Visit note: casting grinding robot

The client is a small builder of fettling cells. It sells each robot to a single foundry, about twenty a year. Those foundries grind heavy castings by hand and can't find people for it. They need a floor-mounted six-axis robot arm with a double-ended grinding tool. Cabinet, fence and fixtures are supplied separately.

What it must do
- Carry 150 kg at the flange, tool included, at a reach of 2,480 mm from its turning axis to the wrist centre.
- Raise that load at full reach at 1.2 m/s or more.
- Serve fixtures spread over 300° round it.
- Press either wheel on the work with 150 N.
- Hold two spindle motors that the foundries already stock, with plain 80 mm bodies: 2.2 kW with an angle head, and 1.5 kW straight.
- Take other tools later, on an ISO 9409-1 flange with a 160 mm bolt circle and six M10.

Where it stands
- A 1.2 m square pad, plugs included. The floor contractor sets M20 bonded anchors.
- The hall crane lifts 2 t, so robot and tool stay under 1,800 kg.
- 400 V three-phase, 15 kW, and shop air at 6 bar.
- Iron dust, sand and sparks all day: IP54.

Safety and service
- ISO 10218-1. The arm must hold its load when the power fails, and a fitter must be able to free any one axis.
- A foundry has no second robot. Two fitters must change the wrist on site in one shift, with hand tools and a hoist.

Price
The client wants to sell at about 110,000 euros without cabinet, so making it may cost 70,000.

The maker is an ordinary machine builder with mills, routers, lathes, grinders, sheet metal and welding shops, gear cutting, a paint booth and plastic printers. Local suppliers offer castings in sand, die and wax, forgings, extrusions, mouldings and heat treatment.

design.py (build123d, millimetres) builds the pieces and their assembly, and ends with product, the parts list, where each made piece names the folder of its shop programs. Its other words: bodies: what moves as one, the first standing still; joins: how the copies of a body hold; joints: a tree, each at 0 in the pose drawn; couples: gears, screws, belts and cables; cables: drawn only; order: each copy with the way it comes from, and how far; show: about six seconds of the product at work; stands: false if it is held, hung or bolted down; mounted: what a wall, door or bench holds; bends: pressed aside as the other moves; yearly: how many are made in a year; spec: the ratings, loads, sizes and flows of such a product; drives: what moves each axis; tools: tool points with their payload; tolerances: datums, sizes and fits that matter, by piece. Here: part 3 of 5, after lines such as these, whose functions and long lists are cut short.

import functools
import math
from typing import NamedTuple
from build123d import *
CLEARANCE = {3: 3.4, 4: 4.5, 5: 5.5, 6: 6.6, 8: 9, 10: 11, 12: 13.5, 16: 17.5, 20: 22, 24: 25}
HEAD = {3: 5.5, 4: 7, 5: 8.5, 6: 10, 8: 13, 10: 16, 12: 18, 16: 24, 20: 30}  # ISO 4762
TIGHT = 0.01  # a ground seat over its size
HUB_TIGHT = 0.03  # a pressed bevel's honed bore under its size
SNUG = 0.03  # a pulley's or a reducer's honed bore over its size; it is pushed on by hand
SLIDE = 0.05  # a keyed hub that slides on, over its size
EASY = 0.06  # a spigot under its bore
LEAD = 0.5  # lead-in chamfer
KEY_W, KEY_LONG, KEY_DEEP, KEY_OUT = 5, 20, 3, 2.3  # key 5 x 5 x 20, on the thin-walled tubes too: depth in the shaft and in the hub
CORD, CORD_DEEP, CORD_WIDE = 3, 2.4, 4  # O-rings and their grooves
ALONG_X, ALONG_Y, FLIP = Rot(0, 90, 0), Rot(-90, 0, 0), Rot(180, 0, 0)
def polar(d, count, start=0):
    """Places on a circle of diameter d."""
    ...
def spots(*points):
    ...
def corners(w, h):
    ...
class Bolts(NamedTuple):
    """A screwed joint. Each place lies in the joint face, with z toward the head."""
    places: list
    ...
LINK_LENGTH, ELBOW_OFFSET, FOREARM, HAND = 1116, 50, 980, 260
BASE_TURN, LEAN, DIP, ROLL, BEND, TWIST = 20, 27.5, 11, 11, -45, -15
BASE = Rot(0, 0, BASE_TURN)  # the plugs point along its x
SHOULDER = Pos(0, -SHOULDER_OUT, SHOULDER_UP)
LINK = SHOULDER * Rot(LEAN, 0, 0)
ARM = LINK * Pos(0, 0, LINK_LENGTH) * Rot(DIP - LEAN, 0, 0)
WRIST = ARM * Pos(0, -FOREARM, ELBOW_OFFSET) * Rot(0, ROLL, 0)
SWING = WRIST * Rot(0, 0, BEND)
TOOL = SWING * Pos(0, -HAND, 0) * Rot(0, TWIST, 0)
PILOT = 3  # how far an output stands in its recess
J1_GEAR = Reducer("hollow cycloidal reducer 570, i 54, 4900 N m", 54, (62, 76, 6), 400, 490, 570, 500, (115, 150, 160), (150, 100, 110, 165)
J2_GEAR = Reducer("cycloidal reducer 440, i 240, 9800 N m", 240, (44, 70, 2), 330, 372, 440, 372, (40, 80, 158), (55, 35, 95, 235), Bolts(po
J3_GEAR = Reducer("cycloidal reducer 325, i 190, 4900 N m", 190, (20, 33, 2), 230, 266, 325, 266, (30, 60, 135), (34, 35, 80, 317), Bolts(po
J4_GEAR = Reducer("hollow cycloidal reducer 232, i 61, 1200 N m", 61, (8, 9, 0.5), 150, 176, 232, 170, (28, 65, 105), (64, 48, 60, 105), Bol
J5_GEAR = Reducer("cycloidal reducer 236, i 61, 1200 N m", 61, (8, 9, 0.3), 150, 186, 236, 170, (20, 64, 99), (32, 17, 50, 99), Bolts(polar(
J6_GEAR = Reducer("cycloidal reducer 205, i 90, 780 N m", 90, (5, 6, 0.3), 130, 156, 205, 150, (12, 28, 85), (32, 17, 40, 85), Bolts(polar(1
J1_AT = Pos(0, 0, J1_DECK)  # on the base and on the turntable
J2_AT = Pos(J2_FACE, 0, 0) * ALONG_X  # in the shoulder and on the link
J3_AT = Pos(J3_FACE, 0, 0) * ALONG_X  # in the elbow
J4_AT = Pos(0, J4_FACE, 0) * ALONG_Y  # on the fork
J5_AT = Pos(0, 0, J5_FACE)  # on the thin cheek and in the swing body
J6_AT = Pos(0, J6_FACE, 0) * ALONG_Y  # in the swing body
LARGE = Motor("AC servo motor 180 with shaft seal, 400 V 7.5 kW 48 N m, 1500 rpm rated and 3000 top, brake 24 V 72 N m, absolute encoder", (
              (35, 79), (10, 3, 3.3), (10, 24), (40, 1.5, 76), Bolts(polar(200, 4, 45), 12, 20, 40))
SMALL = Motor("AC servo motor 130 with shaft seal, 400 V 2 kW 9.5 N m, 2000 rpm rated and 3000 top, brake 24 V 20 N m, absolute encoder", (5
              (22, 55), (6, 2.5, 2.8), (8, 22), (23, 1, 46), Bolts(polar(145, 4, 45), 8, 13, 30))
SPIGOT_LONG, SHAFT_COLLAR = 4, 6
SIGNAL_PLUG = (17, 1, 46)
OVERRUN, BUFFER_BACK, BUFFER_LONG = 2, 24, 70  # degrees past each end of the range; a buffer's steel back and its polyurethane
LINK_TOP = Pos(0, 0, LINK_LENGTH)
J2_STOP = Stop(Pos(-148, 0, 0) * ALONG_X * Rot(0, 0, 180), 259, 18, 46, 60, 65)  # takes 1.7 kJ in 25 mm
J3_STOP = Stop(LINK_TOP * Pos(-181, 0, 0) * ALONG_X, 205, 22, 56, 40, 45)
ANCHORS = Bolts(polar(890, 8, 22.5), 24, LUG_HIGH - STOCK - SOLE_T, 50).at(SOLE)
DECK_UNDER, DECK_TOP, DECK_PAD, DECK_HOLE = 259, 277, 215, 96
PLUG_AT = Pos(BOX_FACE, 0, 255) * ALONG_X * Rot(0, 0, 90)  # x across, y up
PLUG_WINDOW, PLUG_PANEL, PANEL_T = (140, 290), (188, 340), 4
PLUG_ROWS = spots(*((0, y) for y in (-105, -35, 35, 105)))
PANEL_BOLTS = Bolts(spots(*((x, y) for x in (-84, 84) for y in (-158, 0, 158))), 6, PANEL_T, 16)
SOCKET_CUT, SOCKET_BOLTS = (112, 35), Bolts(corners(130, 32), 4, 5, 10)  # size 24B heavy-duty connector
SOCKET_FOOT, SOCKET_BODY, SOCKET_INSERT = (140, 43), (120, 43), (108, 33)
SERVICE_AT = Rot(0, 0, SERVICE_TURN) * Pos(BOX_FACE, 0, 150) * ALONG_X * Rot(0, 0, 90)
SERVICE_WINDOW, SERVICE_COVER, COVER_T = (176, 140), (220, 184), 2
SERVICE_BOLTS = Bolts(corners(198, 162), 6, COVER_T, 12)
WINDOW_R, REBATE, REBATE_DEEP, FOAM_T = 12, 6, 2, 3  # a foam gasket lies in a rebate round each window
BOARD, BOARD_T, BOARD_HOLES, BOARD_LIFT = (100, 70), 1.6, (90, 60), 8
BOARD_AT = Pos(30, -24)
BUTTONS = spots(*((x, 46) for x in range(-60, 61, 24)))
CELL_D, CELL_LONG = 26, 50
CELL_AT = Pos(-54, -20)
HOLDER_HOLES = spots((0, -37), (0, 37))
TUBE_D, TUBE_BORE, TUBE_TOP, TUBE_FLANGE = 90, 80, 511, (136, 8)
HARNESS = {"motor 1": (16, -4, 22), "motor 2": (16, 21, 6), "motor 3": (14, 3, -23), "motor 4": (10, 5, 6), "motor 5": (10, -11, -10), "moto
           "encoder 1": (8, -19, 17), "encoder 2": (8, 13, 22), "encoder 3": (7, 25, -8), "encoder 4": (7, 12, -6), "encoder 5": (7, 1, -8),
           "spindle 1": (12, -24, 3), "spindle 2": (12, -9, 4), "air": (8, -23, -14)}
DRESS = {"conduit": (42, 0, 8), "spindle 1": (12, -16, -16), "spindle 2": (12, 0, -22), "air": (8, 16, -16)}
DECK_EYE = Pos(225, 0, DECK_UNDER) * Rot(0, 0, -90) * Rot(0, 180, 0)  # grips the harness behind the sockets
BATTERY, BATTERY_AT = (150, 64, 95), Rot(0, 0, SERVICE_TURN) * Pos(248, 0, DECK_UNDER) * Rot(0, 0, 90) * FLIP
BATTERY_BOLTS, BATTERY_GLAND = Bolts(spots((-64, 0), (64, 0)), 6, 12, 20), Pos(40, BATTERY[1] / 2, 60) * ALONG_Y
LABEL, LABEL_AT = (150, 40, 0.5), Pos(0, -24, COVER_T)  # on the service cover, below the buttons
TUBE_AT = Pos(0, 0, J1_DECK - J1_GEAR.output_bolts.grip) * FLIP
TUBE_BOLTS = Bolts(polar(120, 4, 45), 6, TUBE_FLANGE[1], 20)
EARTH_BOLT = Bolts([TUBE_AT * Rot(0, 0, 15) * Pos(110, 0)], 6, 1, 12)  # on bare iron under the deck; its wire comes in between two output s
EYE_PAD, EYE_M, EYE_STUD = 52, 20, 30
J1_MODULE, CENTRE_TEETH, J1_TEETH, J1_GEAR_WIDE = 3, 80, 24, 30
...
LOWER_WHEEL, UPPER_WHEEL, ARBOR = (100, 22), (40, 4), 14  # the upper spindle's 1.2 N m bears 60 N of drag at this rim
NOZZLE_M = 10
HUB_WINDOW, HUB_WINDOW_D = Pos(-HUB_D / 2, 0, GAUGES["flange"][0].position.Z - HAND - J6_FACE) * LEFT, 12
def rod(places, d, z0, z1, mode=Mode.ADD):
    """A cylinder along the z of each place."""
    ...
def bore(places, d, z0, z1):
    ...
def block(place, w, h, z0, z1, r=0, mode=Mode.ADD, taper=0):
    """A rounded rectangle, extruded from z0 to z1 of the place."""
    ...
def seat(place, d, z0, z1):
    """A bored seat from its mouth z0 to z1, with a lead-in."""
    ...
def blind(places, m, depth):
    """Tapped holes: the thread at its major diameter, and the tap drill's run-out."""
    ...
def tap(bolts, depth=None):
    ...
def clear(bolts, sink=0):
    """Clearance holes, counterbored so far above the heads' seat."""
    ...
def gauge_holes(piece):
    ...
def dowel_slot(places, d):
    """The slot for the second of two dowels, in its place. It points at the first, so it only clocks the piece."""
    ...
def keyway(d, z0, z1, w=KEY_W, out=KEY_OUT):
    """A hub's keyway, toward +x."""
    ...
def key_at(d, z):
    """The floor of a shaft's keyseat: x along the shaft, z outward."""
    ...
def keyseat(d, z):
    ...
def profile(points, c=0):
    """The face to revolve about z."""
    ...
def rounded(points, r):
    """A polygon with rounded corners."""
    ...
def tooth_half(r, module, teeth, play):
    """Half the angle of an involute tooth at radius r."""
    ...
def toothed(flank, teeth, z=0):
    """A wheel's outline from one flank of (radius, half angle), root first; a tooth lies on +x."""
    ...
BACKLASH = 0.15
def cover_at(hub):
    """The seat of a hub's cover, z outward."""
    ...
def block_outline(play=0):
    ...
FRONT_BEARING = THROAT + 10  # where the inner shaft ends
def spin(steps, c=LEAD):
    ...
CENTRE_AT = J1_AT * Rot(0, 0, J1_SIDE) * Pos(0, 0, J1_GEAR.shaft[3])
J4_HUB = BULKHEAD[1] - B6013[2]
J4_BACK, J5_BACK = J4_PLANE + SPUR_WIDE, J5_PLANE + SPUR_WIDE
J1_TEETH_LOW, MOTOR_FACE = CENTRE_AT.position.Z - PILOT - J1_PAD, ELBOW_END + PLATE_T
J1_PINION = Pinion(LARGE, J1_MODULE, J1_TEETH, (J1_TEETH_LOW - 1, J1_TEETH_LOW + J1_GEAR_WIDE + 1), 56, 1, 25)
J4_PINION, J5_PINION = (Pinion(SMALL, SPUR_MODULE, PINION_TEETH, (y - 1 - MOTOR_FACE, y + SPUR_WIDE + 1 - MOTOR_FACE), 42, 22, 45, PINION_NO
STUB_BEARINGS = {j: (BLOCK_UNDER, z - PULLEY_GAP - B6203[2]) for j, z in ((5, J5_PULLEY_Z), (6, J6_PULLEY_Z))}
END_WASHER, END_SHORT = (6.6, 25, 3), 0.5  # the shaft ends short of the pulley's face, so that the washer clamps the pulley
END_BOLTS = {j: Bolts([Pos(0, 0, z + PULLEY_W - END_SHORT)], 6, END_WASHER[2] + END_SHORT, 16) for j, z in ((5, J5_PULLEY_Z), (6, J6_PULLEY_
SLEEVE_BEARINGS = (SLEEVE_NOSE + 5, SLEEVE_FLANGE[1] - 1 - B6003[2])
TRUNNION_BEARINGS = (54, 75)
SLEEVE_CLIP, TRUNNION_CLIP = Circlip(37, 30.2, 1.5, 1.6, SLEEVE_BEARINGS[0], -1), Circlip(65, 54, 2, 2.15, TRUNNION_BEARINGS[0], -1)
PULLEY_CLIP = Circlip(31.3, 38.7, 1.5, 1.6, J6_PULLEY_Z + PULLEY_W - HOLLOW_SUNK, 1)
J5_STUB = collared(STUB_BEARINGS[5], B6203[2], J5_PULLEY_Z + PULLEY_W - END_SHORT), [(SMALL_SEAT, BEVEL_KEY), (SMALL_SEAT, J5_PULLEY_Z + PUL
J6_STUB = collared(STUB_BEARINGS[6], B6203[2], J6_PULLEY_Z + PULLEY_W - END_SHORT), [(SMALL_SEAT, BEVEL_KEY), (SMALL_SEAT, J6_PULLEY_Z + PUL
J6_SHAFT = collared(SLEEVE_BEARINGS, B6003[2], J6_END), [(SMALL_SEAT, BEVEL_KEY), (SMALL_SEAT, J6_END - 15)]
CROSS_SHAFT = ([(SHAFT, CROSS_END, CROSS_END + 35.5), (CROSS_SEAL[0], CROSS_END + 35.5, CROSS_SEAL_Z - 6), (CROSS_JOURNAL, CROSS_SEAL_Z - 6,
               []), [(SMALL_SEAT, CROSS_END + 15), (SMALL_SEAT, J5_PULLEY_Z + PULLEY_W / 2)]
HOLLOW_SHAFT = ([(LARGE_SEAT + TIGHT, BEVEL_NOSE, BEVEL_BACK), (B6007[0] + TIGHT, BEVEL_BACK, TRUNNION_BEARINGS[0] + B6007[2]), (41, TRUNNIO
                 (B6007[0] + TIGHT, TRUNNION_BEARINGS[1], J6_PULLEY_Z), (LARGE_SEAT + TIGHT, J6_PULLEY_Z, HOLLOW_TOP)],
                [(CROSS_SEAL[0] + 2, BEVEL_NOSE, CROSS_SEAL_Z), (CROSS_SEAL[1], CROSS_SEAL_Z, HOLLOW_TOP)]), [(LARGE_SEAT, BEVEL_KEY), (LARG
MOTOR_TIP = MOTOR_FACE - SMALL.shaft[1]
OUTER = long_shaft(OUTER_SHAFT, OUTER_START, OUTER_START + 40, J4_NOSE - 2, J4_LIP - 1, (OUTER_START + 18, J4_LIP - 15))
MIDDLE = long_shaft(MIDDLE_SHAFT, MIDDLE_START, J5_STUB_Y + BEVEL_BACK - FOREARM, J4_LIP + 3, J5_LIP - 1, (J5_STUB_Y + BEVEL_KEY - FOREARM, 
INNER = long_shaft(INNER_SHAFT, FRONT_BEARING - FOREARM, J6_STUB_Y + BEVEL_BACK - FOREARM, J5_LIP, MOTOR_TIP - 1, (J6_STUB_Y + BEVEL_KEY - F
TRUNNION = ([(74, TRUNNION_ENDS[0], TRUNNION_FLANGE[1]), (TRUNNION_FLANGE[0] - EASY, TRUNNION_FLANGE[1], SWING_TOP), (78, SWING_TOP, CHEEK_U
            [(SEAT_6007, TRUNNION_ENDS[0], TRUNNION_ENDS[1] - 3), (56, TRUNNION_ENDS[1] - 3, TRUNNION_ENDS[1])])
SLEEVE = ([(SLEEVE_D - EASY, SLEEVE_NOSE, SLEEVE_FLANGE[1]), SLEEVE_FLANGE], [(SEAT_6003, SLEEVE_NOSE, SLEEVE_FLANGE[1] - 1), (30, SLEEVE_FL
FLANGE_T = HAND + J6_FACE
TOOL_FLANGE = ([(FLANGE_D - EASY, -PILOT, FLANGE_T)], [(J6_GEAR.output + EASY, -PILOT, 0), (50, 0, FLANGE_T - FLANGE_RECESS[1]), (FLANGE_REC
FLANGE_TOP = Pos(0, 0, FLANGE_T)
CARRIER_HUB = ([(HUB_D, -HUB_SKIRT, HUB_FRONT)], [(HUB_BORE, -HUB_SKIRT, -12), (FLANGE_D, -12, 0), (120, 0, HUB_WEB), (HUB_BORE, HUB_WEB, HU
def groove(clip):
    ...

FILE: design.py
def keyed_shaft(sizes, c=LEAD, end=None, clip=None):
    steps, keys = sizes
    with BuildPart() as shaft:
        spin(steps, c)
        for d, z in keys:
            keyseat(d, z)
        if end:
            tap(end)
        if clip:
            groove(clip)
    return shaft.part


def make_outer_shaft():
    return keyed_shaft(OUTER, 0)


def make_middle_shaft():
    return keyed_shaft(MIDDLE, 0)


def make_inner_shaft():
    return keyed_shaft(INNER, 0)


def make_j5_stub():
    return keyed_shaft(J5_STUB, end=END_BOLTS[5])


def make_j6_stub():
    return keyed_shaft(J6_STUB, end=END_BOLTS[6])


def make_j6_shaft():
    return keyed_shaft(J6_SHAFT)


def make_cross_shaft():
    return keyed_shaft(CROSS_SHAFT, end=END_BOLTS[5])


def make_hollow_shaft():
    return keyed_shaft(HOLLOW_SHAFT, clip=PULLEY_CLIP)


def make_trunnion():
    with BuildPart() as trunnion:
        spin(TRUNNION)
        groove(TRUNNION_CLIP)
        clear(TRUNNION_BOLTS, 7)
    return trunnion.part


def make_bearing_sleeve():
    with BuildPart() as sleeve:
        spin(SLEEVE)
        groove(SLEEVE_CLIP)
        clear(SLEEVE_BOLTS, 7)
    return sleeve.part


def block_ears():
    return Pos(0, BLOCK_Y) * rounded([(x * BLOCK_EARS[0] / 2, y * BLOCK_EARS[1] / 2) for x, y in ((1, 1), (-1, 1), (-1, -1), (1, -1))], 12)


STUBS, BLOCK_HOLE = spots((0, J5_STUB_Y), (0, J6_STUB_Y)), 34


def make_bevel_block():
    with BuildPart() as carrier:
        extrude(Pos(0, 0, BLOCK_UNDER) * block_outline(EASY), BLOCK_TOP - BLOCK_UNDER, dir=(0, 0, 1))
        extrude(Pos(0, 0, CHEEK_FLOOR) * block_ears(), BLOCK_TOP - CHEEK_FLOOR, dir=(0, 0, 1))
        fillet(carrier.edges().filter_by(Axis.Z).filter_by(lambda e: abs(abs(e.center().Y - BLOCK_Y) - BLOCK_EARS[1] / 2) < 0.01 and abs(e.center().X) < BLOCK_R), 8)
        rod(STUBS[0], TOWER_D, BLOCK_TOP, TOWER_TOP)
        for stub, (_, upper) in zip(STUBS, STUB_BEARINGS.values()):
            seat(stub, SEAT_6203, BLOCK_UNDER, upper + B6203[2])
        bore(STUBS, BLOCK_HOLE, BLOCK_UNDER, TOWER_TOP)
        clear(BLOCK_BOLTS)
        tap(KEEPER_BOLTS)
    return carrier.part


def make_bearing_keeper():
    """Shuts the stubs' bearings into the bevel block."""
    with BuildPart() as keeper:
        extrude(block_outline(9), KEEPER_T, dir=(0, 0, 1))
        bore(STUBS, BLOCK_HOLE, 0, KEEPER_T)
        clear(KEEPER_BOLTS.at(Pos(0, 0, KEEPER_T - BLOCK_UNDER)))
    return keeper.part


BRIDGE_SLOT = dowel_slot(BRIDGE_PINS, PIN[0])  # square to the belt, so that both dowels take its pull


def make_bearing_bridge():
    with BuildPart() as bridge:
        rod(Pos(), 2 * BRIDGE_R, CHEEK_TOP, BRIDGE_TOP)
        block(Pos(), 2 * BRIDGE_R + 2, BRIDGE_W, CHEEK_TOP, BRIDGE_TOP, mode=Mode.INTERSECT)
        block(Pos(), BRIDGE_SPAN, 2 * BRIDGE_W, CHEEK_TOP, BRIDGE_UNDER, mode=Mode.SUBTRACT)
        seat(Pos(), SEAT_6907, BRIDGE_UNDER, BRIDGE_UNDER + B6907[2])
        bore(Pos(), BRIDGE_HOLE, BRIDGE_UNDER, BRIDGE_TOP)
        clear(BRIDGE_BOLTS, BRIDGE_TOP - CHEEK_TOP - BRIDGE_BOLTS.grip)
        bore(BRIDGE_PINS[0], PIN[0], 0, BRIDGE_TOP - CHEEK_TOP)
        extrude(BRIDGE_SLOT, BRIDGE_TOP - CHEEK_TOP, dir=(0, 0, 1), mode=Mode.SUBTRACT)
    return bridge.part


def make_tool_flange():
    with BuildPart() as flange:
        spin(TOOL_FLANGE)
        clear(J6_GEAR.output_bolts.at(FLIP), 10)
        tap(HUB_BOLTS.at(FLANGE_TOP), FLANGE_T + PILOT)
        bore(FLANGE_TOP * HUB_PIN_AT, HUB_PIN[0], 0, -HUB_PIN[1] / 2)
        gauge_holes("flange")
    return flange.part


# ================================================================ tool carrier, arc welded
def make_carrier_hub():
    with BuildPart() as hub:
        spin(CARRIER_HUB, 1)
        for side in (-1, 1):
            block(Pos(0, side * (HUB_FLAT + 10)), HUB_D, 20, -HUB_SKIRT, HUB_FRONT, mode=Mode.SUBTRACT)
        clear(HUB_BOLTS)
        bore(HUB_PIN_AT, HUB_PIN[0], 0, HUB_WEB)
        bore(HUB_WINDOW, HUB_WINDOW_D, 1, (HUB_BORE - HUB_D) / 2 - 1)
    return hub.part


BEAM_CORNER = 9


def make_carrier_beam():
    with BuildPart() as beam:
        block(Pos(), BEAM, BEAM, BEAM_END, -HUB_FLAT, BEAM_CORNER)
        block(Pos(), BEAM - 2 * BEAM_WALL, BEAM - 2 * BEAM_WALL, BEAM_END, -HUB_FLAT, BEAM_CORNER - BEAM_WALL, Mode.SUBTRACT)
        tap(VALVE_BOLTS.at(VALVES_AT))
        tap(JUNCTION_BOLTS.at(JUNCTION_AT))
    return beam.part


def make_beam_cap():
    with BuildPart() as cap:
        block(Pos(), BEAM - 2, BEAM - 2, 0, CAP_T, BEAM_CORNER)
        bore(Pos(0, 20), 10, 0, CAP_T)  # vent
    return cap.part


NOZZLE_AT, NOZZLE_DEEP = Pos(0, 0, -HANGER[2]) * FLIP, 15


def make_hanger():
    with BuildPart() as hanger:
        block(Pos(), *HANGER[:2], -HANGER[2], 0)
        blind([NOZZLE_AT], NOZZLE_M, NOZZLE_DEEP)
    return hanger.part


PLATE_BED = Pos(0, SADDLE_BACK + SPINDLE_PLATE[4], 0) * OUTWARD  # the spindle plate's underside, in the clamp's frame


def make_spindle_plate():
    front, back, bottom, top, thick = SPINDLE_PLATE
    with BuildPart() as plate:
        block(Pos((front + back) / 2, (bottom + top) / 2), back - front, top - bottom, 0, thick, 6)
        clear(LOWER_BOLTS.at(PLATE_BED.inverse()))
    return plate.part


SPLIT = math.sqrt(SADDLE_R ** 2 - CLAMP_GAP ** 2)  # where the bore meets the two split faces


def clamp_outline():
    half, ear = CLAMP_W / 2, math.sqrt(CLAMP_CROWN ** 2 - CLAMP_EAR ** 2)
    with BuildSketch() as outline:
        with BuildLine():
            Polyline((SPLIT, -CLAMP_GAP), (half, -CLAMP_GAP), (half, -CLAMP_EAR), (ear, -CLAMP_EAR))
            ThreePointArc((ear, -CLAMP_EAR), (0, -CLAMP_CROWN), (-ear, -CLAMP_EAR))
            Polyline((-ear, -CLAMP_EAR), (-half, -CLAMP_EAR), (-half, -CLAMP_GAP), (-SPLIT, -CLAMP_GAP))
            ThreePointArc((-SPLIT, -CLAMP_GAP), (0, -SADDLE_R), (SPLIT, -CLAMP_GAP))
        make_face()
        fillet(outline.vertices().filter_by(lambda v: abs(abs(v.X) - ear) < 0.01), 8.5)
    return outline.sketch.face()


def make_spindle_clamp():
    """Draws the spindle down into its saddle; the split stays open."""
    with BuildPart() as clamp:
        extrude(clamp_outline(), CLAMP_HIGH / 2, both=True)
        clear(CLAMP_BOLTS, 6)
    return clamp.part


def saddle_outline():
    with BuildSketch() as outline:
        with Locations((0, (SADDLE_BACK + CLAMP_GAP) / 2)):
            Rectangle(CLAMP_W, SADDLE_BACK - CLAMP_GAP)
        Circle(SADDLE_R, mode=Mode.SUBTRACT)
    return outline.sketch.face()


def make_spindle_saddle():
    with BuildPart() as saddle:
        extrude(saddle_outline(), CLAMP_HIGH / 2, both=True)
        tap(CLAMP_BOLTS)
        blind(SADDLE_HOLES, LOWER_BOLTS.m, SADDLE_DEEP)
    return saddle.part


def make_upper_channel():
    back, half = SADDLE_BACK + CHANNEL_T, CHANNEL_W / 2
    with BuildPart() as channel:
        for t, mode in ((0, Mode.ADD), (CHANNEL_T, Mode.SUBTRACT)):
            block(Pos(0, back - t - 100), 2 * (half - t), 200, *CHANNEL_ENDS, CHANNEL_R + CHANNEL_T - t, mode)
        block(Pos(0, back - CHANNEL_LEG - 100), 2 * CHANNEL_W, 200, *CHANNEL_ENDS, mode=Mode.SUBTRACT)
        clear(UPPER_BOLTS.at(Pos(0, 0, UPPER_GRIP)))
    return channel.part


def make_gusset():
    """Flat; its x and y are the tool's y and z."""
    low, high = ((UPPER * Pos(0, SADDLE_BACK + CHANNEL_T, z)).position for z in (CHANNEL_ENDS[0], CHANNEL_ENDS[1] - 6))
    foot = low.Y + (HUB_FLAT - low.Z) * (high.Y - low.Y) / (high.Z - low.Z)
    with BuildPart() as gusset:
        with BuildSketch():
            Polygon((foot, HUB_FLAT), (HUB_SKIRT, HUB_FLAT), *GUSSET_BACK, (high.Y, high.Z), align=None)
            with Locations(GUSSET_HOLE[:2]):
                Circle(GUSSET_HOLE[2] / 2, mode=Mode.SUBTRACT)
        extrude(amount=GUSSET_T)
    return gusset.part


# ================================================================ panels, covers and brackets
def make_plug_panel():
    with BuildPart() as panel:
        block(Pos(), *PLUG_PANEL, 0, PANEL_T, 6)
        for row in PLUG_ROWS:
            block(row, *SOCKET_CUT, 0, PANEL_T, 2, Mode.SUBTRACT)
        clear(PANEL_BOLTS)
        tap(SOCKET_BOLTS.at(*SOCKETS), PANEL_T)
    return panel.part


SOCKETS = [row * Pos(0, 0, PANEL_T) for row in PLUG_ROWS]
STANDOFFS = [BOARD_AT * p for p in corners(*BOARD_HOLES)] + [CELL_AT * p for p in HOLDER_HOLES]
STANDOFF_D, BUTTON_M = 4.2, 12


def make_service_cover():
    """Carries the six brake release buttons, the board and the backup cells"""
    with BuildPart() as cover:
        block(Pos(), *SERVICE_COVER, 0, COVER_T, 6)
        clear(SERVICE_BOLTS)
        bore(STANDOFFS, STANDOFF_D, 0, COVER_T)
        bore(BUTTONS, BUTTON_M + 0.3, 0, COVER_T)
    return cover.part


def make_brake_board():
    with BuildPart() as board:
        block(Pos(), *BOARD, 0, BOARD_T)
        bore(corners(*BOARD_HOLES), 3.2, 0, BOARD_T)
    return board.part


CELLS = [Pos(x, 0, 3 + CELL_D / 2) * ALONG_Y for x in (-14.5, 14.5)]
HOLDER_T = 3


def make_cell_holder():
    """Two sprung troughs, with a ledge at each end"""
    with BuildPart() as holder:
        block(Pos(), 16, 86, 0, HOLDER_T, 4)
        block(Pos(), 58.4, 40, 0, HOLDER_T + CELL_D / 2 + 3.5)
        block(Pos(), 58.4, CELL_LONG + 7, 0, HOLDER_T + 6)
        bore(CELLS, CELL_D, -CELL_LONG / 2 - 0.5, CELL_LONG / 2 + 0.5)
        bore(HOLDER_HOLES, CLEARANCE[3], 0, HOLDER_T)
    return holder.part


def link_cover(hub):
    with BuildPart() as cover:
        rod(Pos(), hub[4], 0, hub[5].grip)
        clear(hub[5])
    return cover.part


def make_shoulder_cover():
    return link_cover(LINK_HUBS[0])


def make_elbow_cover():
    return link_cover(LINK_HUBS[1])


EYE_CENTRE = Pos(0, 0, EYE_UP) * ALONG_Y


def make_cable_eye():
    with BuildPart() as eye:
        for t, mode in ((0, Mode.ADD), (EYE_T, Mode.SUBTRACT)):
            block(Pos(0, EYE_T - t - 100, t + 100) * ALONG_X, 200, 200, -EYE_W / 2, EYE_W / 2, 2 * EYE_T - t, mode)
        with BuildPart(mode=Mode.INTERSECT):
            block(Pos(0, (EYE_T - EYE_FOOT) / 2), EYE_W, EYE_FOOT + EYE_T, 0, EYE_UP)
            rod(EYE_CENTRE, EYE_W, -EYE_FOOT, EYE_T)
        bore(EYE_CENTRE, EYE_HOLE, -1, EYE_T)
        clear(EYE_BOLTS)
    return eye.part


def make_hose_strap():
    wide, long, thick = HOSE_STRAP
    with BuildPart() as strap:
        block(Pos(0, HOSE_PAD_SIZE[1] / 2 - long / 2), wide, long, 0, thick, 12)
        clear(HOSE_BOLTS)
        bore(HOSE_CLIP, CLEARANCE[CLIP_M], 0, thick)
    return strap.part


# ================================================================ bought parts
RUN = 0.1  # running play inside bought units, on the diameter


def hexagon(place, across, z0, z1, mode=Mode.ADD):
    with BuildSketch(Plane(place * Pos(0, 0, z0))) as outline:
        RegularPolygon(across / 2, 6, major_radius=False)
    extrude(outline.sketch, z1 - z0, mode=mode)


@functools.cache
def cap_screw(m, length):
    """ISO 4762."""
    r, c = HEAD[m] / 2, m / 10
    with BuildPart() as screw:
        revolve(profile([(0, -length), (m / 2 - 0.6, -length), (m / 2, 0.6 - length), (m / 2, 0), (r, 0), (r, m - c), (r - c, m), (0, m)]), Axis.Z)
        hexagon(Pos(), {3: 2.5, 4: 3, 6: 5, 8: 6, 10: 8, 12: 10, 16: 14, 20: 17}[m], 0.45 * m, m, Mode.SUBTRACT)
    return screw.part


def make_base_bolt():
    """ISO 4017."""
    with BuildPart() as bolt:
        hexagon(Pos(), 36, 0, 15)
        revolve(profile([(0, 0), (18, 0), (21, 2.4), (21, 12.6), (18, 15), (0, 15)]), Axis.Z, mode=Mode.INTERSECT)
        add(ring(0, ANCHORS.m, -ANCHORS.length, 1, 0.6))
    return bolt.part


def make_nut(m, across, high):
    with BuildPart() as nut:
        hexagon(Pos(), across, 0, high)
        bore(Pos(), m, 0, high)
    return nut.part


@functools.cache
def ring(d, outside, z0, z1, c=0):
    """Studs, dowels, standoffs, seals and the like."""
    with BuildPart() as piece:
        spin(([(outside, z0, z1)], [(d, z0, z1)] if d else []), c)
    return piece.part


@functools.cache
def o_ring(d):
    with BuildPart() as seal:
        Torus((d + CORD) / 2, CORD / 2)
    return seal.part


def lip_seal(size, z):
    """Its rubber case is over size, and grips in the bore."""
    return ring(size[0], size[1] + 0.08, z, z + size[2], LEAD)


def make_circlip(clip):
    """Its eyes are left off"""
    with BuildPart() as piece:
        add(ring(*sorted((clip.groove, clip.free_edge)), *sorted((clip.z, clip.z + clip.way * clip.thick))))
        block(Pos(-clip.groove / 2, 0), clip.groove / 2, clip.groove / 6, *clip.span, mode=Mode.SUBTRACT)
    return piece.part


def make_buffer(stop):
    with BuildPart() as buffer:
        block(Pos(BUFFER_BACK / 2, 0), BUFFER_LONG, stop.wide, 0, stop.high, 2)
    return buffer.part


def make_buffer_back(stop):
    with BuildPart() as back:
        block(Pos(-BUFFER_LONG / 2, 0), BUFFER_BACK, stop.wide, 0, stop.high)
        clear(stop.bolts, 10)
    return back.part


def pinion_washer(sizes):
    return ring(CLEARANCE[sizes.bolts.m], sizes.motor.shaft[0] + 6, sizes.floor, sizes.bolts.grip, LEAD)


def make_key():
    with BuildPart() as key:
        with BuildSketch():
            SlotOverall(KEY_LONG, KEY_W)
        extrude(amount=KEY_W)
    return key.part


@functools.cache
def bearing_ring(size, outer):
    """A sealed ball bearing; balls and seals go with the outer ring."""
    d, big, wide = size
    land, seal, ball = d + 0.32 * (big - d), big - 0.3 * (big - d), 0.3 * wide
    with BuildPart() as race:
        if outer:
            spin(([(big, 0, wide)], [(seal, 0, 0.3), (land + RUN, 0.3, ball + RUN / 2), (land - 1 + RUN, ball + RUN / 2, wide - ball - RUN / 2), (land + RUN, wide - ball - RUN / 2, wide - 0.3), (seal, wide - 0.3, wide)]), 0)
        else:
            spin(([(land, 0, ball), (land - 1, ball, wide - ball), (land, wide - ball, wide)], [(d, 0, wide)]), 0)
    return race.part


def main_bearings(gear):
    """Section, width and the two levels of a reducer's angular-contact pair."""
    t = max(8, min(20, round(gear.output * 0.06)))
    return t, t + 4, (t + 2, gear.levels[2] - 2 * t - 12)


def make_reducer_case(gear):
    front, back, long = gear.levels
    t, wide, (first, second) = main_bearings(gear)
    inside = [(gear.output + RUN, PILOT + 1, first + wide), (gear.output - t + 1, first + wide, second), (gear.output + RUN, second, long - 2.5)]
    inside.append((gear.output + RUN if gear is J4_GEAR else gear.shaft[0] + RUN, long - 2.5, long))
    with BuildPart() as case:
        spin(([(gear.nose, PILOT + 1, front), (gear.flange, front, back), (gear.body, back, back + 3), (gear.body - 2 * CORD_DEEP, back + 3, back + 3 + CORD_WIDE), (gear.body, back + 3 + CORD_WIDE, long)], inside), 0)
        clear(gear.case)
    return case.part


def make_main_bearing(gear):
    t, wide, _ = main_bearings(gear)
    with BuildPart() as bearing:
        spin(([(gear.output + RUN, 0, wide)], [(gear.output - 2 * t + RUN, 0, wide)]), 1)
    return bearing.part


def make_reducer_carrier(gear):
    """Output flange, the two cycloid discs and the holding flange."""
    long = gear.levels[2] - 3
    t, wide, (first, second) = main_bearings(gear)
    waist, disc, (d, through, start, _) = gear.output - 2 * t, gear.output - t, gear.shaft
    a, b = first + wide + 1, second - 1
    outside = [(gear.output, 0, first - RUN), (waist, first - RUN, a), (disc, a, (a + b) / 2 - 1), (waist - 2, (a + b) / 2 - 1, (a + b) / 2 + 1), (disc, (a + b) / 2 + 1, b), (waist, b, second + wide + RUN), (gear.output, second + wide + RUN, long)]
    with BuildPart() as carrier:
        spin((outside, []), 0)
        bore(Pos(), d + RUN, start, long)
        bore(Pos(), d + 10 + RUN, start - RUN, start + 6 + RUN)
        if gear is J1_GEAR:
            bore(Pos(), through, 0, start)
        if gear is J4_GEAR:
            rod(Pos(), J4_BOSS[0], -J4_BOSS[1], 0)
            bore(Pos(), SEAT_6809, -J4_BOSS[1], B6809[2] - J4_BOSS[1])
            bore(Pos(), 54, -J4_BOSS[1], -8)
            bore(Pos(), 40, -J4_BOSS[1], start)
            clear(gear.output_bolts)
        else:
            tap(gear.output_bolts)
    return carrier.part


def make_reducer_input(gear):
    d, shaft, start, end = gear.shaft
    with BuildPart() as piece:
        spin(([(d + 10, start, start + 6), (d, start + 6, end)], []), 0)
        if gear is J1_GEAR:
            bore(Pos(), shaft, start, end)
            tap(CENTRE_BOLTS.at(Pos(0, 0, end)))
        elif shaft == LARGE.shaft[0]:
            rod(Pos(), 55, end - 78, end)
            bore(Pos(), shaft, end - 71, end)
            keyway(shaft, end - 71, end, *LARGE.key[::2])
        else:
            seat(Pos(), shaft + SNUG, end, end - 36)
            keyway(shaft, end - 36, end)
            if gear is J4_GEAR:
                bore(Pos(), 40, start, end)
    return piece.part


def motor_levels(motor):
    """Where the magnets start and end, and where the brake starts."""
    return motor.bolts.grip + 26, round(0.66 * motor.length), round(0.74 * motor.length)


def power_socket(motor):
    return Pos(motor.square / 2 + 8, 0, 0.86 * motor.length) * ALONG_X


def signal_socket(motor):
    return Pos(motor.cap[0] / 2 + 4, 0, motor.length + motor.cap[1] / 2) * ALONG_X


SOCKET_LONG = 12


def make_stator(motor):
    side, flange, long, shaft = motor.square, motor.bolts.grip, motor.length, motor.shaft[0]
    first, last, brake = motor_levels(motor)
    with BuildPart() as stator:
        block(Pos(), side - 8, side - 8, flange, long, side / 6)
        for z0, z1 in ((flange, flange + 14), (last + 6, last + 18), (long - 26, long)):
            block(Pos(), side - 2, side - 2, z0, z1, side / 6)
        for turn in range(0, 360, 90):
            for y in (-side / 6, side / 6):
                block(Rot(0, 0, turn) * Pos(side / 2, y), 16, side / 14, flange + 20, last, mode=Mode.SUBTRACT)
        bore(motor.bolts.places, side / 4.2, flange, long)
        block(Pos(), side, side, 0, flange, side / 11)
        rod(Pos(), motor.spigot, -SPIGOT_LONG, 0)
        block(power_socket(motor), motor.plug[0] + 15, motor.plug[0] + 15, -14, 0, 4)
        rod(power_socket(motor), motor.plug[0], 0, SOCKET_LONG)
        add(ring(motor.spigot + 5, motor.spigot + 5 + 2 * CORD_WIDE, 0, CORD_DEEP), mode=Mode.SUBTRACT)
        bore(Pos(), shaft + 5 + RUN, -SPIGOT_LONG, long)
        bore(Pos(), side / 2 + 2, first - RUN, last + RUN)
        bore(Pos(), 0.66 * side, brake, long - 10)
        clear(motor.bolts)
    return stator.part


def make_rotor(motor):
    (d, long), (wide, proud, _) = motor.shaft, motor.key
    first, last, brake = motor_levels(motor)
    end = motor.length
    with BuildPart() as rotor:
        spin(([(d, -long, -SHAFT_COLLAR), (d + 5, -SHAFT_COLLAR, first), (motor.square / 2, first, last), (d + 5, last, brake + 4), (0.58 * motor.square, brake + 4, brake + 9),
               (d + 5, brake + 9, end), (12, end, end + 20), (motor.cap[0] / 2, end + 20, end + 22)], []), 0)
        block(Pos(d / 2, 0), 2 * proud, wide, 6 - long, -14)
        blind([motor.tip], *motor.end)
    return rotor.part


def make_brake(motor):
    """Spring-applied; its coil lifts the armature off the rotor's disc."""
    return ring(motor.shaft[0] + 12, 0.66 * motor.square, motor_levels(motor)[2] + 9.3, motor.length - 10)


def make_encoder(motor):
    (d, long), z = motor.cap, motor.length
    with BuildPart() as cap:
        revolve(profile([(0, z + 30), (d / 2 - 12, z + 30), (d / 2 - 12, z), (d / 2 + 6, z), (d / 2 + 6, z + 8), (d / 2, z + 10), (d / 2 - 3, z + long - 10), (d / 2 - 12, z + long), (0, z + long)]), Axis.Z)
        block(signal_socket(motor), 26, 26, -12, 0, 3)
        rod(signal_socket(motor), SIGNAL_PLUG[0], 0, SOCKET_LONG)
    return cap.part


def make_motor_plug(sizes):
    d, _, long = sizes
    with BuildPart() as plug:
        spin(([(d + 6, 0, 18), (d + 2, 18, long - 10), (d - 3, long - 10, long)], []), 1)
        bore(Pos(), d, 0, SOCKET_LONG + 1)
    return plug.part

def make_bevel(shaft):
    """A straight mitre gear; z runs from the apex."""
    m, pitch, s = BEVEL_MODULE, BEVEL_MODULE * BEVEL_TEETH / 2, math.sqrt(0.5)
    virtual, small = BEVEL_TEETH / s, 1 - BEVEL_FACE * s / pitch
    flank = [((pitch + h * m * s) / (pitch - h * m * s), tooth_half(pitch / s + h * m, m, virtual, 2 * BACKLASH) / s) for h in (-1.25, -0.6, 0.2, 1.05)]
    tip = (pitch + m * s, pitch - m * s)
    with BuildPart() as gear:
        loft([toothed([(k * z, a) for k, a in flank], BEVEL_TEETH, z) for z in (20, 44)], ruled=True)
        revolve(profile([(0, BEVEL_NOSE), (small * 2 * pitch - BEVEL_NOSE, BEVEL_NOSE), (tip[0] * small, tip[1] * small), tip, (pitch - 4, pitch + 4), (0, pitch + 4)]), Axis.Z, mode=Mode.INTERSECT)
        rod(Pos(), B6809[0] + TIGHT if shaft == LARGE_SEAT else 36, pitch, BEVEL_BACK)
        if shaft == LARGE_SEAT:
            rod(Pos(), B6809[0] + 4, pitch, BEVEL_BACK - B6809[2])  # takes the thrust to the bearing
        bore(Pos(), shaft - HUB_TIGHT, 0, BEVEL_BACK)
        keyway(shaft, 0, BEVEL_BACK)
    return gear.part


def toothed_wheel(d, teeth, z0, z1):
    rod(Pos(), d, z0, z1)
    bore(polar(d - 2, teeth), 5.2, z0, z1)


def make_pulley(shaft, flanged=False, hub=False, sunk=0):
    with BuildPart() as pulley:
        toothed_wheel(PULLEY_D, PULLEY_TEETH, 0, PULLEY_W)
        for z in (0, PULLEY_W - 1) if flanged else ():
            rod(Pos(), PULLEY_D + 8, z, z + 1)
        if hub:
            spin(([(B6907[0] + 4, PULLEY_W, PULLEY_W + 1), (B6907[0] + TIGHT, PULLEY_W + 1, PULLEY_W + 1 + B6907[2])], [(END_WASHER[1] + 2, PULLEY_W, PULLEY_W + 1 + B6907[2])]))
        if sunk:
            bore(Pos(), shaft + 13, PULLEY_W - sunk, PULLEY_W)
        bore(Pos(), shaft + SNUG, 0, PULLEY_W)
        keyway(shaft, 0, PULLEY_W)
    return pulley.part


def belt_line(centres, roller, out):
    """Round both pulleys and the roller, so far outside their teeth."""
    r, bend = PULLEY_D / 2 + out, ROLLER_D / 2 + out
    a, b, c = Vector(), Vector(0, centres), Vector(roller.position.X, roller.position.Y)
    u, v = ((c - p).normalized().rotate(Axis.Z, way * math.degrees(math.acos((r - bend) / (c - p).length))) for p, way in ((a, -1), (b, 1)))
    x, y = Vector(r, 0), Vector(0, r)
    return Face(Wire([Edge.make_line(a + u * r, c + u * bend), Edge.make_three_point_arc(c + u * bend, c + Vector(bend, 0), c + v * bend), Edge.make_line(c + v * bend, b + v * r),
                      Edge.make_three_point_arc(b + v * r, b + y, b - x), Edge.make_line(b - x, a - x), Edge.make_three_point_arc(a - x, a - y, a + u * r)]))


def make_belt(centres, roller):
    """Its teeth are left off where it lies on a wheel"""
    runs = belt_line(centres, roller, -0.6).edges().filter_by(GeomType.LINE)
    with BuildPart() as belt:
        with BuildSketch(Plane.XY.offset((PULLEY_W - BELT_W) / 2)):
            add(belt_line(centres, roller, BELT_T))
            add(belt_line(centres, roller, 0), mode=Mode.SUBTRACT)
            with Locations(*(line.position_at(s / line.length) for line in runs for s in range(3 * BELT_PITCH, int(line.length) - 2 * BELT_PITCH, BELT_PITCH))):
                Circle(2.4)
        extrude(amount=BELT_W)
    return belt.part


ROLLER_HUB, ROLLER_FOOT = 25, 14


def make_roller():
    with BuildPart() as roller:
        toothed_wheel(ROLLER_D, ROLLER_TEETH, ROLLER_SPAN[0] + RUN, ROLLER_SPAN[1] - RUN)
        bore(Pos(), ROLLER_HUB + RUN, *ROLLER_SPAN)
    return roller.part


def make_roller_hub():
    """A spanner turns it about its screw, which then clamps it."""
    (low, high), screw = ROLLER_SPAN, Pos(0, ROLLER_THROW)
    with BuildPart() as hub:
        rod(screw, ROLLER_FOOT, 0, low - 1)
        spin(([(ROLLER_HUB + 4, low - 1, low), (ROLLER_HUB, low, high)], []), 0)
        hexagon(Pos(), 27, high, ROLLER_HIGH)
        bore(screw, CLEARANCE[6], 0, ROLLER_HIGH)
    return hub.part


def make_coupling():
    start, end = J5_BACK + 0.5, MOTOR_FACE - SHAFT_COLLAR
    with BuildPart() as coupling:
        spin(([(46, start, end)], [(SMALL_SEAT + SLIDE, start, MOTOR_TIP - 0.5), (SMALL.shaft[0], MOTOR_TIP - 0.5, end)]))
        keyway(SMALL_SEAT, start, MOTOR_TIP)
        keyway(SMALL.shaft[0], MOTOR_TIP - 0.5, end, *SMALL.key[::2])
    return coupling.part


def make_gasket(wide, high):
    with BuildPart() as gasket:
        for edge, mode in ((0.5, Mode.ADD), (REBATE - 0.5, Mode.SUBTRACT)):
            block(Pos(), wide - 2 * edge, high - 2 * edge, -REBATE_DEEP, FOAM_T - REBATE_DEEP, WINDOW_R + REBATE - edge, mode)
    return gasket.part


HARNESS_SEAL = (-8, 10)  # about the top of the disc


def make_harness_seal():
    """Turns with the turntable and keeps dust out of the tube; the harness twists in the long loop below it"""
    low, high = HARNESS_SEAL
    with BuildPart() as seal:
        spin(([(DECK_HOLE + 4, low, 0), (DECK_HOLE + 16, 0, high)], []), 1)
        for d, x, y in HARNESS.values():
            bore(Pos(x, y), d, low, high)
    return seal.part


def make_tube_bush():
    with BuildPart() as bush:
        spin(([(TUBE_BORE, -14, 0), (TUBE_BORE + 12, 0, 3)], [(TUBE_BORE - 4, -14, 3)]))
    return bush.part


LUG_BARREL = Pos(14, 0, 3.5) * ALONG_X


def make_earth_lug():
    with BuildPart() as lug:
        block(Pos(5, 0), 22, 12, 0, EARTH_BOLT.grip, 5)
        rod(LUG_BARREL, 6.6, 0, 10)
        clear(EARTH_BOLT._replace(places=[Pos()]))
    return lug.part


def make_eyebolt():
    """To the sizes of DIN 580."""
    with BuildPart() as eye:
        spin(([(EYE_M, -EYE_STUD, 0), (40, 0, 12)], []), 1)
        with Locations(Pos(0, 0, 38) * ALONG_Y):
            Torus(28, 8)
    return eye.part


def make_screw_plug():
    with BuildPart() as plug:
        spin(([(PLUG_M, -12, 0), (24, 0, 9)], []), 1)
        hexagon(Pos(), 8, 2, 9, Mode.SUBTRACT)
    return plug.part


SOCKET_HIGH, HOOD_HIGH = 29, 70
CATCH = (80, 44.2, SOCKET_HIGH + 6, SOCKET_HIGH + 10)  # the locking levers close over it


def make_socket():
    with BuildPart() as socket:
        block(Pos(), *SOCKET_FOOT, 0, SOCKET_BOLTS.grip, 5)
        block(Pos(), *SOCKET_BODY, 0, SOCKET_HIGH, 5)
        block(Pos(), SOCKET_CUT[0] - 1, SOCKET_CUT[1] - 1, -22, 0, 2)
        block(Pos(), *SOCKET_INSERT, 12, SOCKET_HIGH, 2, Mode.SUBTRACT)
        for side in (-1, 1):
            block(Pos(0, side * 23), CATCH[0] + 16, 3, 4, SOCKET_HIGH + 14, 1)
        block(Pos(), *CATCH, mode=Mode.SUBTRACT)
        clear(SOCKET_BOLTS)
    return socket.part


def make_hood():
    with BuildPart() as hood:
        block(Pos(), *SOCKET_BODY, SOCKET_HIGH, SOCKET_HIGH + HOOD_HIGH - 14, 6)
        chamfer(hood.edges().group_by(Axis.Z)[-1], 5)
        block(Pos(), *SOCKET_INSERT, 13, SOCKET_HIGH, 2)
        block(Pos(), *CATCH)
        hexagon(Pos(), 30, SOCKET_HIGH + HOOD_HIGH - 14, SOCKET_HIGH + HOOD_HIGH)
        rod(Pos(), 27, SOCKET_HIGH + HOOD_HIGH, SOCKET_HIGH + HOOD_HIGH + 14)
    return hood.part


def make_button():
    with BuildPart() as button:
        spin(([(BUTTON_M, -14, 0), (17, 0, 8)], []))
        bore(Pos(), 13, 3, 8)  # a collar keeps knocks off the plunger
        rod(Pos(), 10, 3, 5)
        block(Pos(), 6, 0.6, -19, -14)
    return button.part


def make_grommet(lines=None):
    """Open, or pierced for the lines that it grips."""
    with BuildPart() as grommet:
        spin(([(EYE_HOLE + 8, -3, 0), (EYE_HOLE, 0, EYE_T), (EYE_HOLE + 8, EYE_T, EYE_T + 3)], []), 1)
        for d, x, y in lines.values() if lines else [(EYE_HOLE - 10, 0, 0)]:
            bore(Pos(x, y), d, -3, EYE_T + 3)
    return grommet.part


def make_release_label():
    with BuildPart() as label:
        block(Pos(), *LABEL[:2], 0, LABEL[2], 4)
    return label.part


CLIP_DROP = 25


def make_hose_clip():
    with BuildPart() as clip:
        rod(Pos(0, 0, -CLIP_DROP) * ALONG_X, 41, -10, 10)
        rod(Pos(), 16, -10, 0)
        bore(Pos(0, 0, -CLIP_DROP) * ALONG_X, 35, -10, 10)
        bore(Pos(), CLIP_M, -10, 0)
    return clip.part


def make_box(sizes, bolts, glands):
    """A bought box on two screws, with a seam under its lid; glands are (place, cable's diameter)."""
    wide, high, deep = sizes
    with BuildPart() as box:
        block(Pos(), wide, high, 0, deep, 6)
        chamfer(box.edges().group_by(Axis.Z)[-1], 3)
        block(Pos(), wide + 2, high + 2, deep - 18, deep - 14, 7)
        clear(bolts, deep)
        for place, d in glands:
            hexagon(place, GLAND[d], -2, 12)
    return box.part


SPLITTER_IN = Pos(0, -SPLITTER[1] / 2, 46) * OUTWARD * Rot(0, 0, 30)
SPLITTER_OUT = {line: Pos(x, y, SPLITTER[2]) for line, x, y in (*((f"{kind} {j}", x, y) for j, y in ((4, -58), (6, -28), (5, 2)) for kind, x in (("encoder", -13), ("motor", 12.5))), ("encoder 3", -13, 30), ("motor 3", 3, 58))}
GLAND = {7: 20, 8: 20, 10: 24, 12: 24, 14: 30, 42: 50}  # cable or conduit: across the flats of its gland, M16 to M40
JUNCTION_IN = [Pos(JUNCTION[0] / 2, y, 48) * ALONG_X for y in (30, 0, -30)]
JUNCTION_OUT = [Pos(x, y, JUNCTION[2]) for x, y in ((0, -30), (0, 10))]
SPLITTER_GLANDS = [(SPLITTER_IN, DRESS["conduit"][0]), *((place, HARNESS[line][0]) for line, place in SPLITTER_OUT.items())]
JUNCTION_GLANDS = list(zip(JUNCTION_IN + JUNCTION_OUT, (12, 12, 12, 14, 8)))
LOWER_HEAD = Pos(0, 0, -HEAD_DROP) * Rot(0, 0, HEAD_TURN) * ALONG_X


def make_lower_spindle():
    with BuildPart() as spindle:
        spin(([(66, -HEAD_DROP, -176), (104, -176, -122), (100, -122, -116), (104, -116, -40), (SPINDLE_D, -40, 176), (74, 176, 190), (28, 190, 238)], []), 1.5)
        rod(LOWER_HEAD, 72, -38, 44)
        rod(LOWER_HEAD, 44, 44, WHEEL_OUT - 18)
        bore(LOWER_HEAD, 20 + RUN, 0, WHEEL_OUT)
        bore(LOWER_HEAD, 40 + RUN, -RUN, 14 + RUN)
    return spindle.part


def make_upper_spindle():
    with BuildPart() as spindle:
        revolve(profile([(0, -60), (SPINDLE_D / 2, -60), (SPINDLE_D / 2, 150), (34, 186), (20, 204), (14, 214), (0, 214)]), Axis.Z)
        bore(Pos(), 20 + RUN, 20, 220)
        bore(Pos(), 40 + RUN, 20 - RUN, 120 + RUN)
    return spindle.part


def make_spindle_cap():
    with BuildPart() as cap:
        rod(Pos(), SPINDLE_D, -108, -60)
        fillet(cap.edges().group_by(Axis.Z)[0], 18)
    return cap.part


def make_arbor(start, core, shoulder, wheel):
    with BuildPart() as arbor:
        spin(([(40, start, core), (20, core, shoulder), (ARBOR, shoulder, shoulder + wheel)], []), 0)
    return arbor.part


def make_lower_wheel():
    d, wide = LOWER_WHEEL
    with BuildPart() as wheel:
        rod(Pos(), d, 0, wide)
        fillet(wheel.edges().filter_by(GeomType.CIRCLE), 7)
        bore(Pos(), 0.58 * d, wide - 9, wide)
        rod(Pos(), 26, 0, wide - 2)
        bore(Pos(), ARBOR, 0, wide)
    return wheel.part


def make_upper_wheel():
    d, thick = UPPER_WHEEL
    with BuildPart() as wheel:
        spin(([(28, 0, 10), (d, 10, 10 + thick)], [(ARBOR, 0, 10 + thick)]))
    return wheel.part


NOZZLE_IN, NOZZLE_OUT, NOZZLE_BORE = Pos(0, 0, 8) * ALONG_X, Pos(0, 0, 124) * Rot(-55, 0, 0), 4


def make_nozzle():
    with BuildPart() as nozzle:
        spin(([(NOZZLE_M, -12, 0), (19, 0, 16), (16, 16, NOZZLE_OUT.position.Z)], []), 1)
        with Locations(NOZZLE_OUT):
            Sphere(11)
            Cone(9, 4, 46, align=(Align.CENTER, Align.CENTER, Align.MIN))
        bore(Pos(), NOZZLE_BORE + 2, 4, NOZZLE_OUT.position.Z + 4)
        bore([NOZZLE_IN, NOZZLE_OUT], NOZZLE_BORE, 0, 50)
    return nozzle.part


# ================================================================ places of the moving parts
HALF_TOOTH = 180 / BEVEL_TEETH
FORE = ARM * FORE_AXIS
CORE = WRIST * ALONG_Y * Pos(0, 0, FOREARM)  # the inner shaft
J5_STUB_AT = WRIST * STUBS[0] * Rot(0, 0, HALF_TOOTH + ROLL)
J6_STUB_AT = WRIST * STUBS[1] * Rot(0, 0, HALF_TOOTH)
HOLLOW_AT = SWING * Rot(0, 0, HALF_TOOTH)
NOSE = SWING * OUTWARD
HUB_AT = TOOL * OUTWARD
FLANGE_AT = HUB_AT * Pos(0, 0, -FLANGE_T)
PLATE = ARM * PLATE_AT
PLUGS, SERVICE = BASE * PLUG_AT, BASE * SERVICE_AT
INWARD = Pos(0, 0, -BOARD_LIFT) * Rot(0, 180, 0)
HEAD_AT, TOP_AT = TOOL * LOWER * LOWER_HEAD, TOOL * UPPER
# each joint's reducer: sizes, places of case, carrier and input
GEARS = {1: (J1_GEAR, J1_AT, BASE * J1_AT, J1_AT * Rot(0, 0, J1_SIDE)),
         2: (J2_GEAR, SHOULDER * J2_AT, LINK * J2_AT, SHOULDER * J2_AT * Rot(0, 0, 90)),
         3: (J3_GEAR, ARM * J3_AT, LINK * LINK_TOP * J3_AT, ARM * J3_AT * Rot(0, 0, 90)),
         4: (J4_GEAR, ARM * J4_IN_ARM, WRIST * J4_AT, ARM * J4_IN_ARM),
         5: (J5_GEAR, SWING * J5_AT, WRIST * J5_AT, WRIST * J5_AT),
         6: (J6_GEAR, SWING * J6_AT, FLANGE_AT * FLIP, SWING * J6_AT)}
# each joint's motor: sizes, places of stator and rotor
MOTORS = {1: (LARGE, J1_MOTOR, J1_MOTOR * Rot(0, 0, J1_SIDE - 90 + 180 / J1_TEETH)), 2: (LARGE, J2_MOTOR, J2_MOTOR), 3: (LARGE, ARM * J3_MOTOR, ARM * J3_MOTOR),
          4: (SMALL, PLATE * WRIST_MOTORS[0], PLATE * WRIST_MOTORS[0]), 5: (SMALL, PLATE * WRIST_MOTORS[2], PLATE * WRIST_MOTORS[2]),
          6: (SMALL, PLATE * WRIST_MOTORS[1], PLATE * WRIST_MOTORS[1] * Rot(0, 0, ROLL))}
PINIONS = {1: J1_PINION, 4: J4_PINION, 5: J5_PINION}
# keyed shafts, in the order of their keys: sizes, place, body
SHAFTS = {"Outer shaft": (OUTER, FORE, "outer shaft"), "Middle shaft": (MIDDLE, FORE, "middle shaft"), "Inner shaft": (INNER, CORE, "inner shaft"),
          "J5 stub": (J5_STUB, J5_STUB_AT, "J5 stub"), "J6 stub": (J6_STUB, J6_STUB_AT, "J6 stub"), "Cross shaft": (CROSS_SHAFT, WRIST, "cross shaft"),
          "Hollow shaft": (HOLLOW_SHAFT, HOLLOW_AT, "hollow shaft"), "J6 shaft": (J6_SHAFT, NOSE, "J6 shaft")}
KEYS = [(name, body, place * key_at(*key)) for name, ((_, keys), place, body) in SHAFTS.items() for key in keys]
# ball bearings: size, then for each copy its place, the copy that its inner ring is pressed on and their body, and the copy that its outer ring is bonded in, if any, and its body
BEARINGS = {
    "6003": (B6003, [(WRIST * ALONG_Y * Pos(0, 0, FRONT_BEARING), "Inner shaft-1", "inner shaft", "Wrist fork-1", "fork"),
                     *[(NOSE * Pos(0, 0, z), "J6 shaft-1", "J6 shaft", None, "swing") for z in SLEEVE_BEARINGS]]),
    "6203": (B6203, [(at * Pos(0, 0, z), f"{name}-1", name, None, "fork") for name, at, j in (("J5 stub", J5_STUB_AT, 5), ("J6 stub", J6_STUB_AT, 6)) for z in STUB_BEARINGS[j]]),
    "6809": (B6809, [(WRIST * J4_AT * Pos(0, 0, -J4_BOSS[1]), "Large bevel-1", "middle shaft", "J4 reducer carrier-1", "fork"),
                     (FORE * Pos(0, 0, J4_BACK - B6809[2]), "J5 gear-1", "middle shaft", "J4 gear-1", "outer shaft"),
                     *[(ARM * place * Pos(0, 0, PINION_NOSE), f"J{j} pinion-1", f"J{j} rotor", None, "elbow") for j, place in zip((4, 5), PINION_SEATS)]]),
    "6007": (B6007, [(SWING * Pos(0, 0, z), "Hollow shaft-1", "hollow shaft", None, "swing") for z in TRUNNION_BEARINGS]),
    "6907": (B6907, [(WRIST * Pos(0, 0, BRIDGE_UNDER), "Cross pulley-1", "cross shaft", None, "fork")]),
    "6914": (B6914, [(SWING * Pos(0, 0, CHEEK_UNDER), "Trunnion-1", "swing", None, "fork")]),
    "6013": (B6013, [(FORE * Pos(0, 0, J4_HUB), "J4 gear-1", "outer shaft", "Elbow housing-1", "elbow")])}
# socket screws, class 12.9, all set with thread locker, which also seals the holes that go through: the joint in the robot's frame, and its body
SCREWS = {
    "J1 output screw": (J1_GEAR.output_bolts.at(GEARS[1][2]), "base"), "J1 case screw": (J1_GEAR.case.at(GEARS[1][1]), "turntable"),
    "J2 output screw": (J2_GEAR.output_bolts.at(GEARS[2][2]), "link"), "J2 case screw": (J2_GEAR.case.at(GEARS[2][1]), "turntable"),
    "J3 output screw": (J3_GEAR.output_bolts.at(GEARS[3][2]), "link"), "J3 case screw": (J3_GEAR.case.at(GEARS[3][1]), "elbow"),
    "J4 output screw": (J4_GEAR.output_bolts.at(GEARS[4][2]), "fork"),
    "J5 output screw": (J5_GEAR.output_bolts.at(GEARS[5][2]), "fork"), "J5 case screw": (J5_GEAR.case.at(GEARS[5][1]), "swing"),
    "J6 output screw": (J6_GEAR.output_bolts.at(GEARS[6][2]), "flange"), "J6 case screw": (J6_GEAR.case.at(GEARS[6][1]), "swing"),
    "J1 motor screw": (LARGE.bolts.at(MOTORS[1][1]), "turntable"), "J2 motor screw": (LARGE.bolts.at(MOTORS[2][1]), "turntable"),
    "J3 motor screw": (LARGE.bolts.at(MOTORS[3][1]), "elbow"), "Wrist motor screw": (SMALL.bolts.at(*WRIST_MOTORS).at(PLATE), "elbow"),
    "Centre gear screw": (CENTRE_BOLTS.at(CENTRE_AT), "centre gear"), "Tube screw": (TUBE_BOLTS.at(BASE * TUBE_AT), "base"),
    "Panel screw": (PANEL_BOLTS.at(PLUGS), "base"), "Socket screw": (SOCKET_BOLTS.at(*SOCKETS).at(PLUGS), "base"),
    "Service screw": (SERVICE_BOLTS.at(SERVICE), "base"), "Battery screw": (BATTERY_BOLTS.at(BASE * BATTERY_AT), "base"),
    "Board screw": (Bolts([SERVICE * p * INWARD for p in STANDOFFS[:4]], 3, BOARD_T, 8), "base"),
    "Holder screw": (Bolts([SERVICE * p * INWARD for p in STANDOFFS[4:]], 3, HOLDER_T, 8), "base"),
    "Link cover screw": (LINK_HUBS[0][5]._replace(places=[p for hub in LINK_HUBS for p in hub[5].at(LINK * cover_at(hub)).places]), "link"),
    "Eye screw": (EYE_BOLTS.at(*LINK_EYES).at(LINK), "link"), "Deck eye screw": (EYE_BOLTS.at(BASE * DECK_EYE), "base"), "Shoulder eye screw": (EYE_BOLTS.at(*SHOULDER_EYES), "turntable"),
    "J2 buffer screw": (J2_STOP.bolts.at(*J2_STOP.buffers).at(LINK), "link"), "J3 buffer screw": (J3_STOP.bolts.at(*J3_STOP.buffers).at(LINK), "link"),
    **{f"J{j} pinion screw": (sizes.bolts.at(MOTORS[j][2]), f"J{j} rotor") for j, sizes in PINIONS.items()},
    "Keeper screw": (KEEPER_BOLTS.at(WRIST), "fork"), "Bridge screw": (BRIDGE_BOLTS.at(WRIST), "fork"),
    "Lower saddle screw": (LOWER_BOLTS.at(TOOL * LOWER_CLAMP), "flange"), "Upper saddle screw": (UPPER_BOLTS.at(TOOL * UPPER_CLAMP), "flange"),
    "Plate screw": (PLATE_BOLTS.at(PLATE), "elbow"),
    "Guard screw": (GUARD_BOLTS.at(*GUARDS).at(PLATE), "elbow"), "Splitter screw": (SPLITTER_BOLTS.at(PLATE * SPLITTER_AT), "elbow"),
    "Strap screw": (HOSE_BOLTS.at(ARM * HOSE_PAD), "elbow"), "Clip screw": (Bolts([ARM * HOSE_PAD * HOSE_CLIP], CLIP_M, HOSE_STRAP[2], 12), "elbow"),
    "Block screw": (BLOCK_BOLTS.at(WRIST), "fork"), "Fork cover screw": (COVER_BOLTS.at(WRIST), "fork"), "Cheek screw": (THIN_BOLTS.at(WRIST), "fork"),
    "J5 roller screw": (ROLLER_BOLTS[5].at(WRIST), "fork"), "J6 roller screw": (ROLLER_BOLTS[6].at(WRIST), "fork"), "Earth screw": (EARTH_BOLT.at(BASE), "base"),
    "J5 stub screw": (END_BOLTS[5].at(J5_STUB_AT), "J5 stub"), "Cross shaft screw": (END_BOLTS[5].at(WRIST), "cross shaft"), "J6 stub screw": (END_BOLTS[6].at(J6_STUB_AT), "J6 stub"),
    "Trunnion screw": (TRUNNION_BOLTS.at(SWING), "swing"), "Sleeve screw": (SLEEVE_BOLTS.at(NOSE), "swing"),
    "Hub screw": (HUB_BOLTS.at(HUB_AT), "flange"), "Lower clamp screw": (CLAMP_BOLTS.at(TOOL * LOWER_CLAMP), "flange"),
    "Upper clamp screw": (CLAMP_BOLTS.at(TOOL * UPPER_CLAMP), "flange"), "Valve screw": (VALVE_BOLTS.at(TOOL * VALVES_AT), "flange"),
    "Junction screw": (JUNCTION_BOLTS.at(TOOL * JUNCTION_AT), "flange")}
J4_NUTS, STUD_LONG, STUD_OUT = J4_GEAR.case.at(GEARS[4][1]).heads, 65, 10
PINS = [PLATE * p * Pos(0, 0, -PIN[1] / 2) for p in PLATE_PINS] + [WRIST * p * Pos(0, 0, -PIN[1] / 2) for p in BRIDGE_PINS]
PULLEYS = [J5_STUB_AT * Pos(0, 0, J5_PULLEY_Z), J6_STUB_AT * Pos(0, 0, J6_PULLEY_Z), WRIST * Pos(0, 0, J5_PULLEY_Z)]
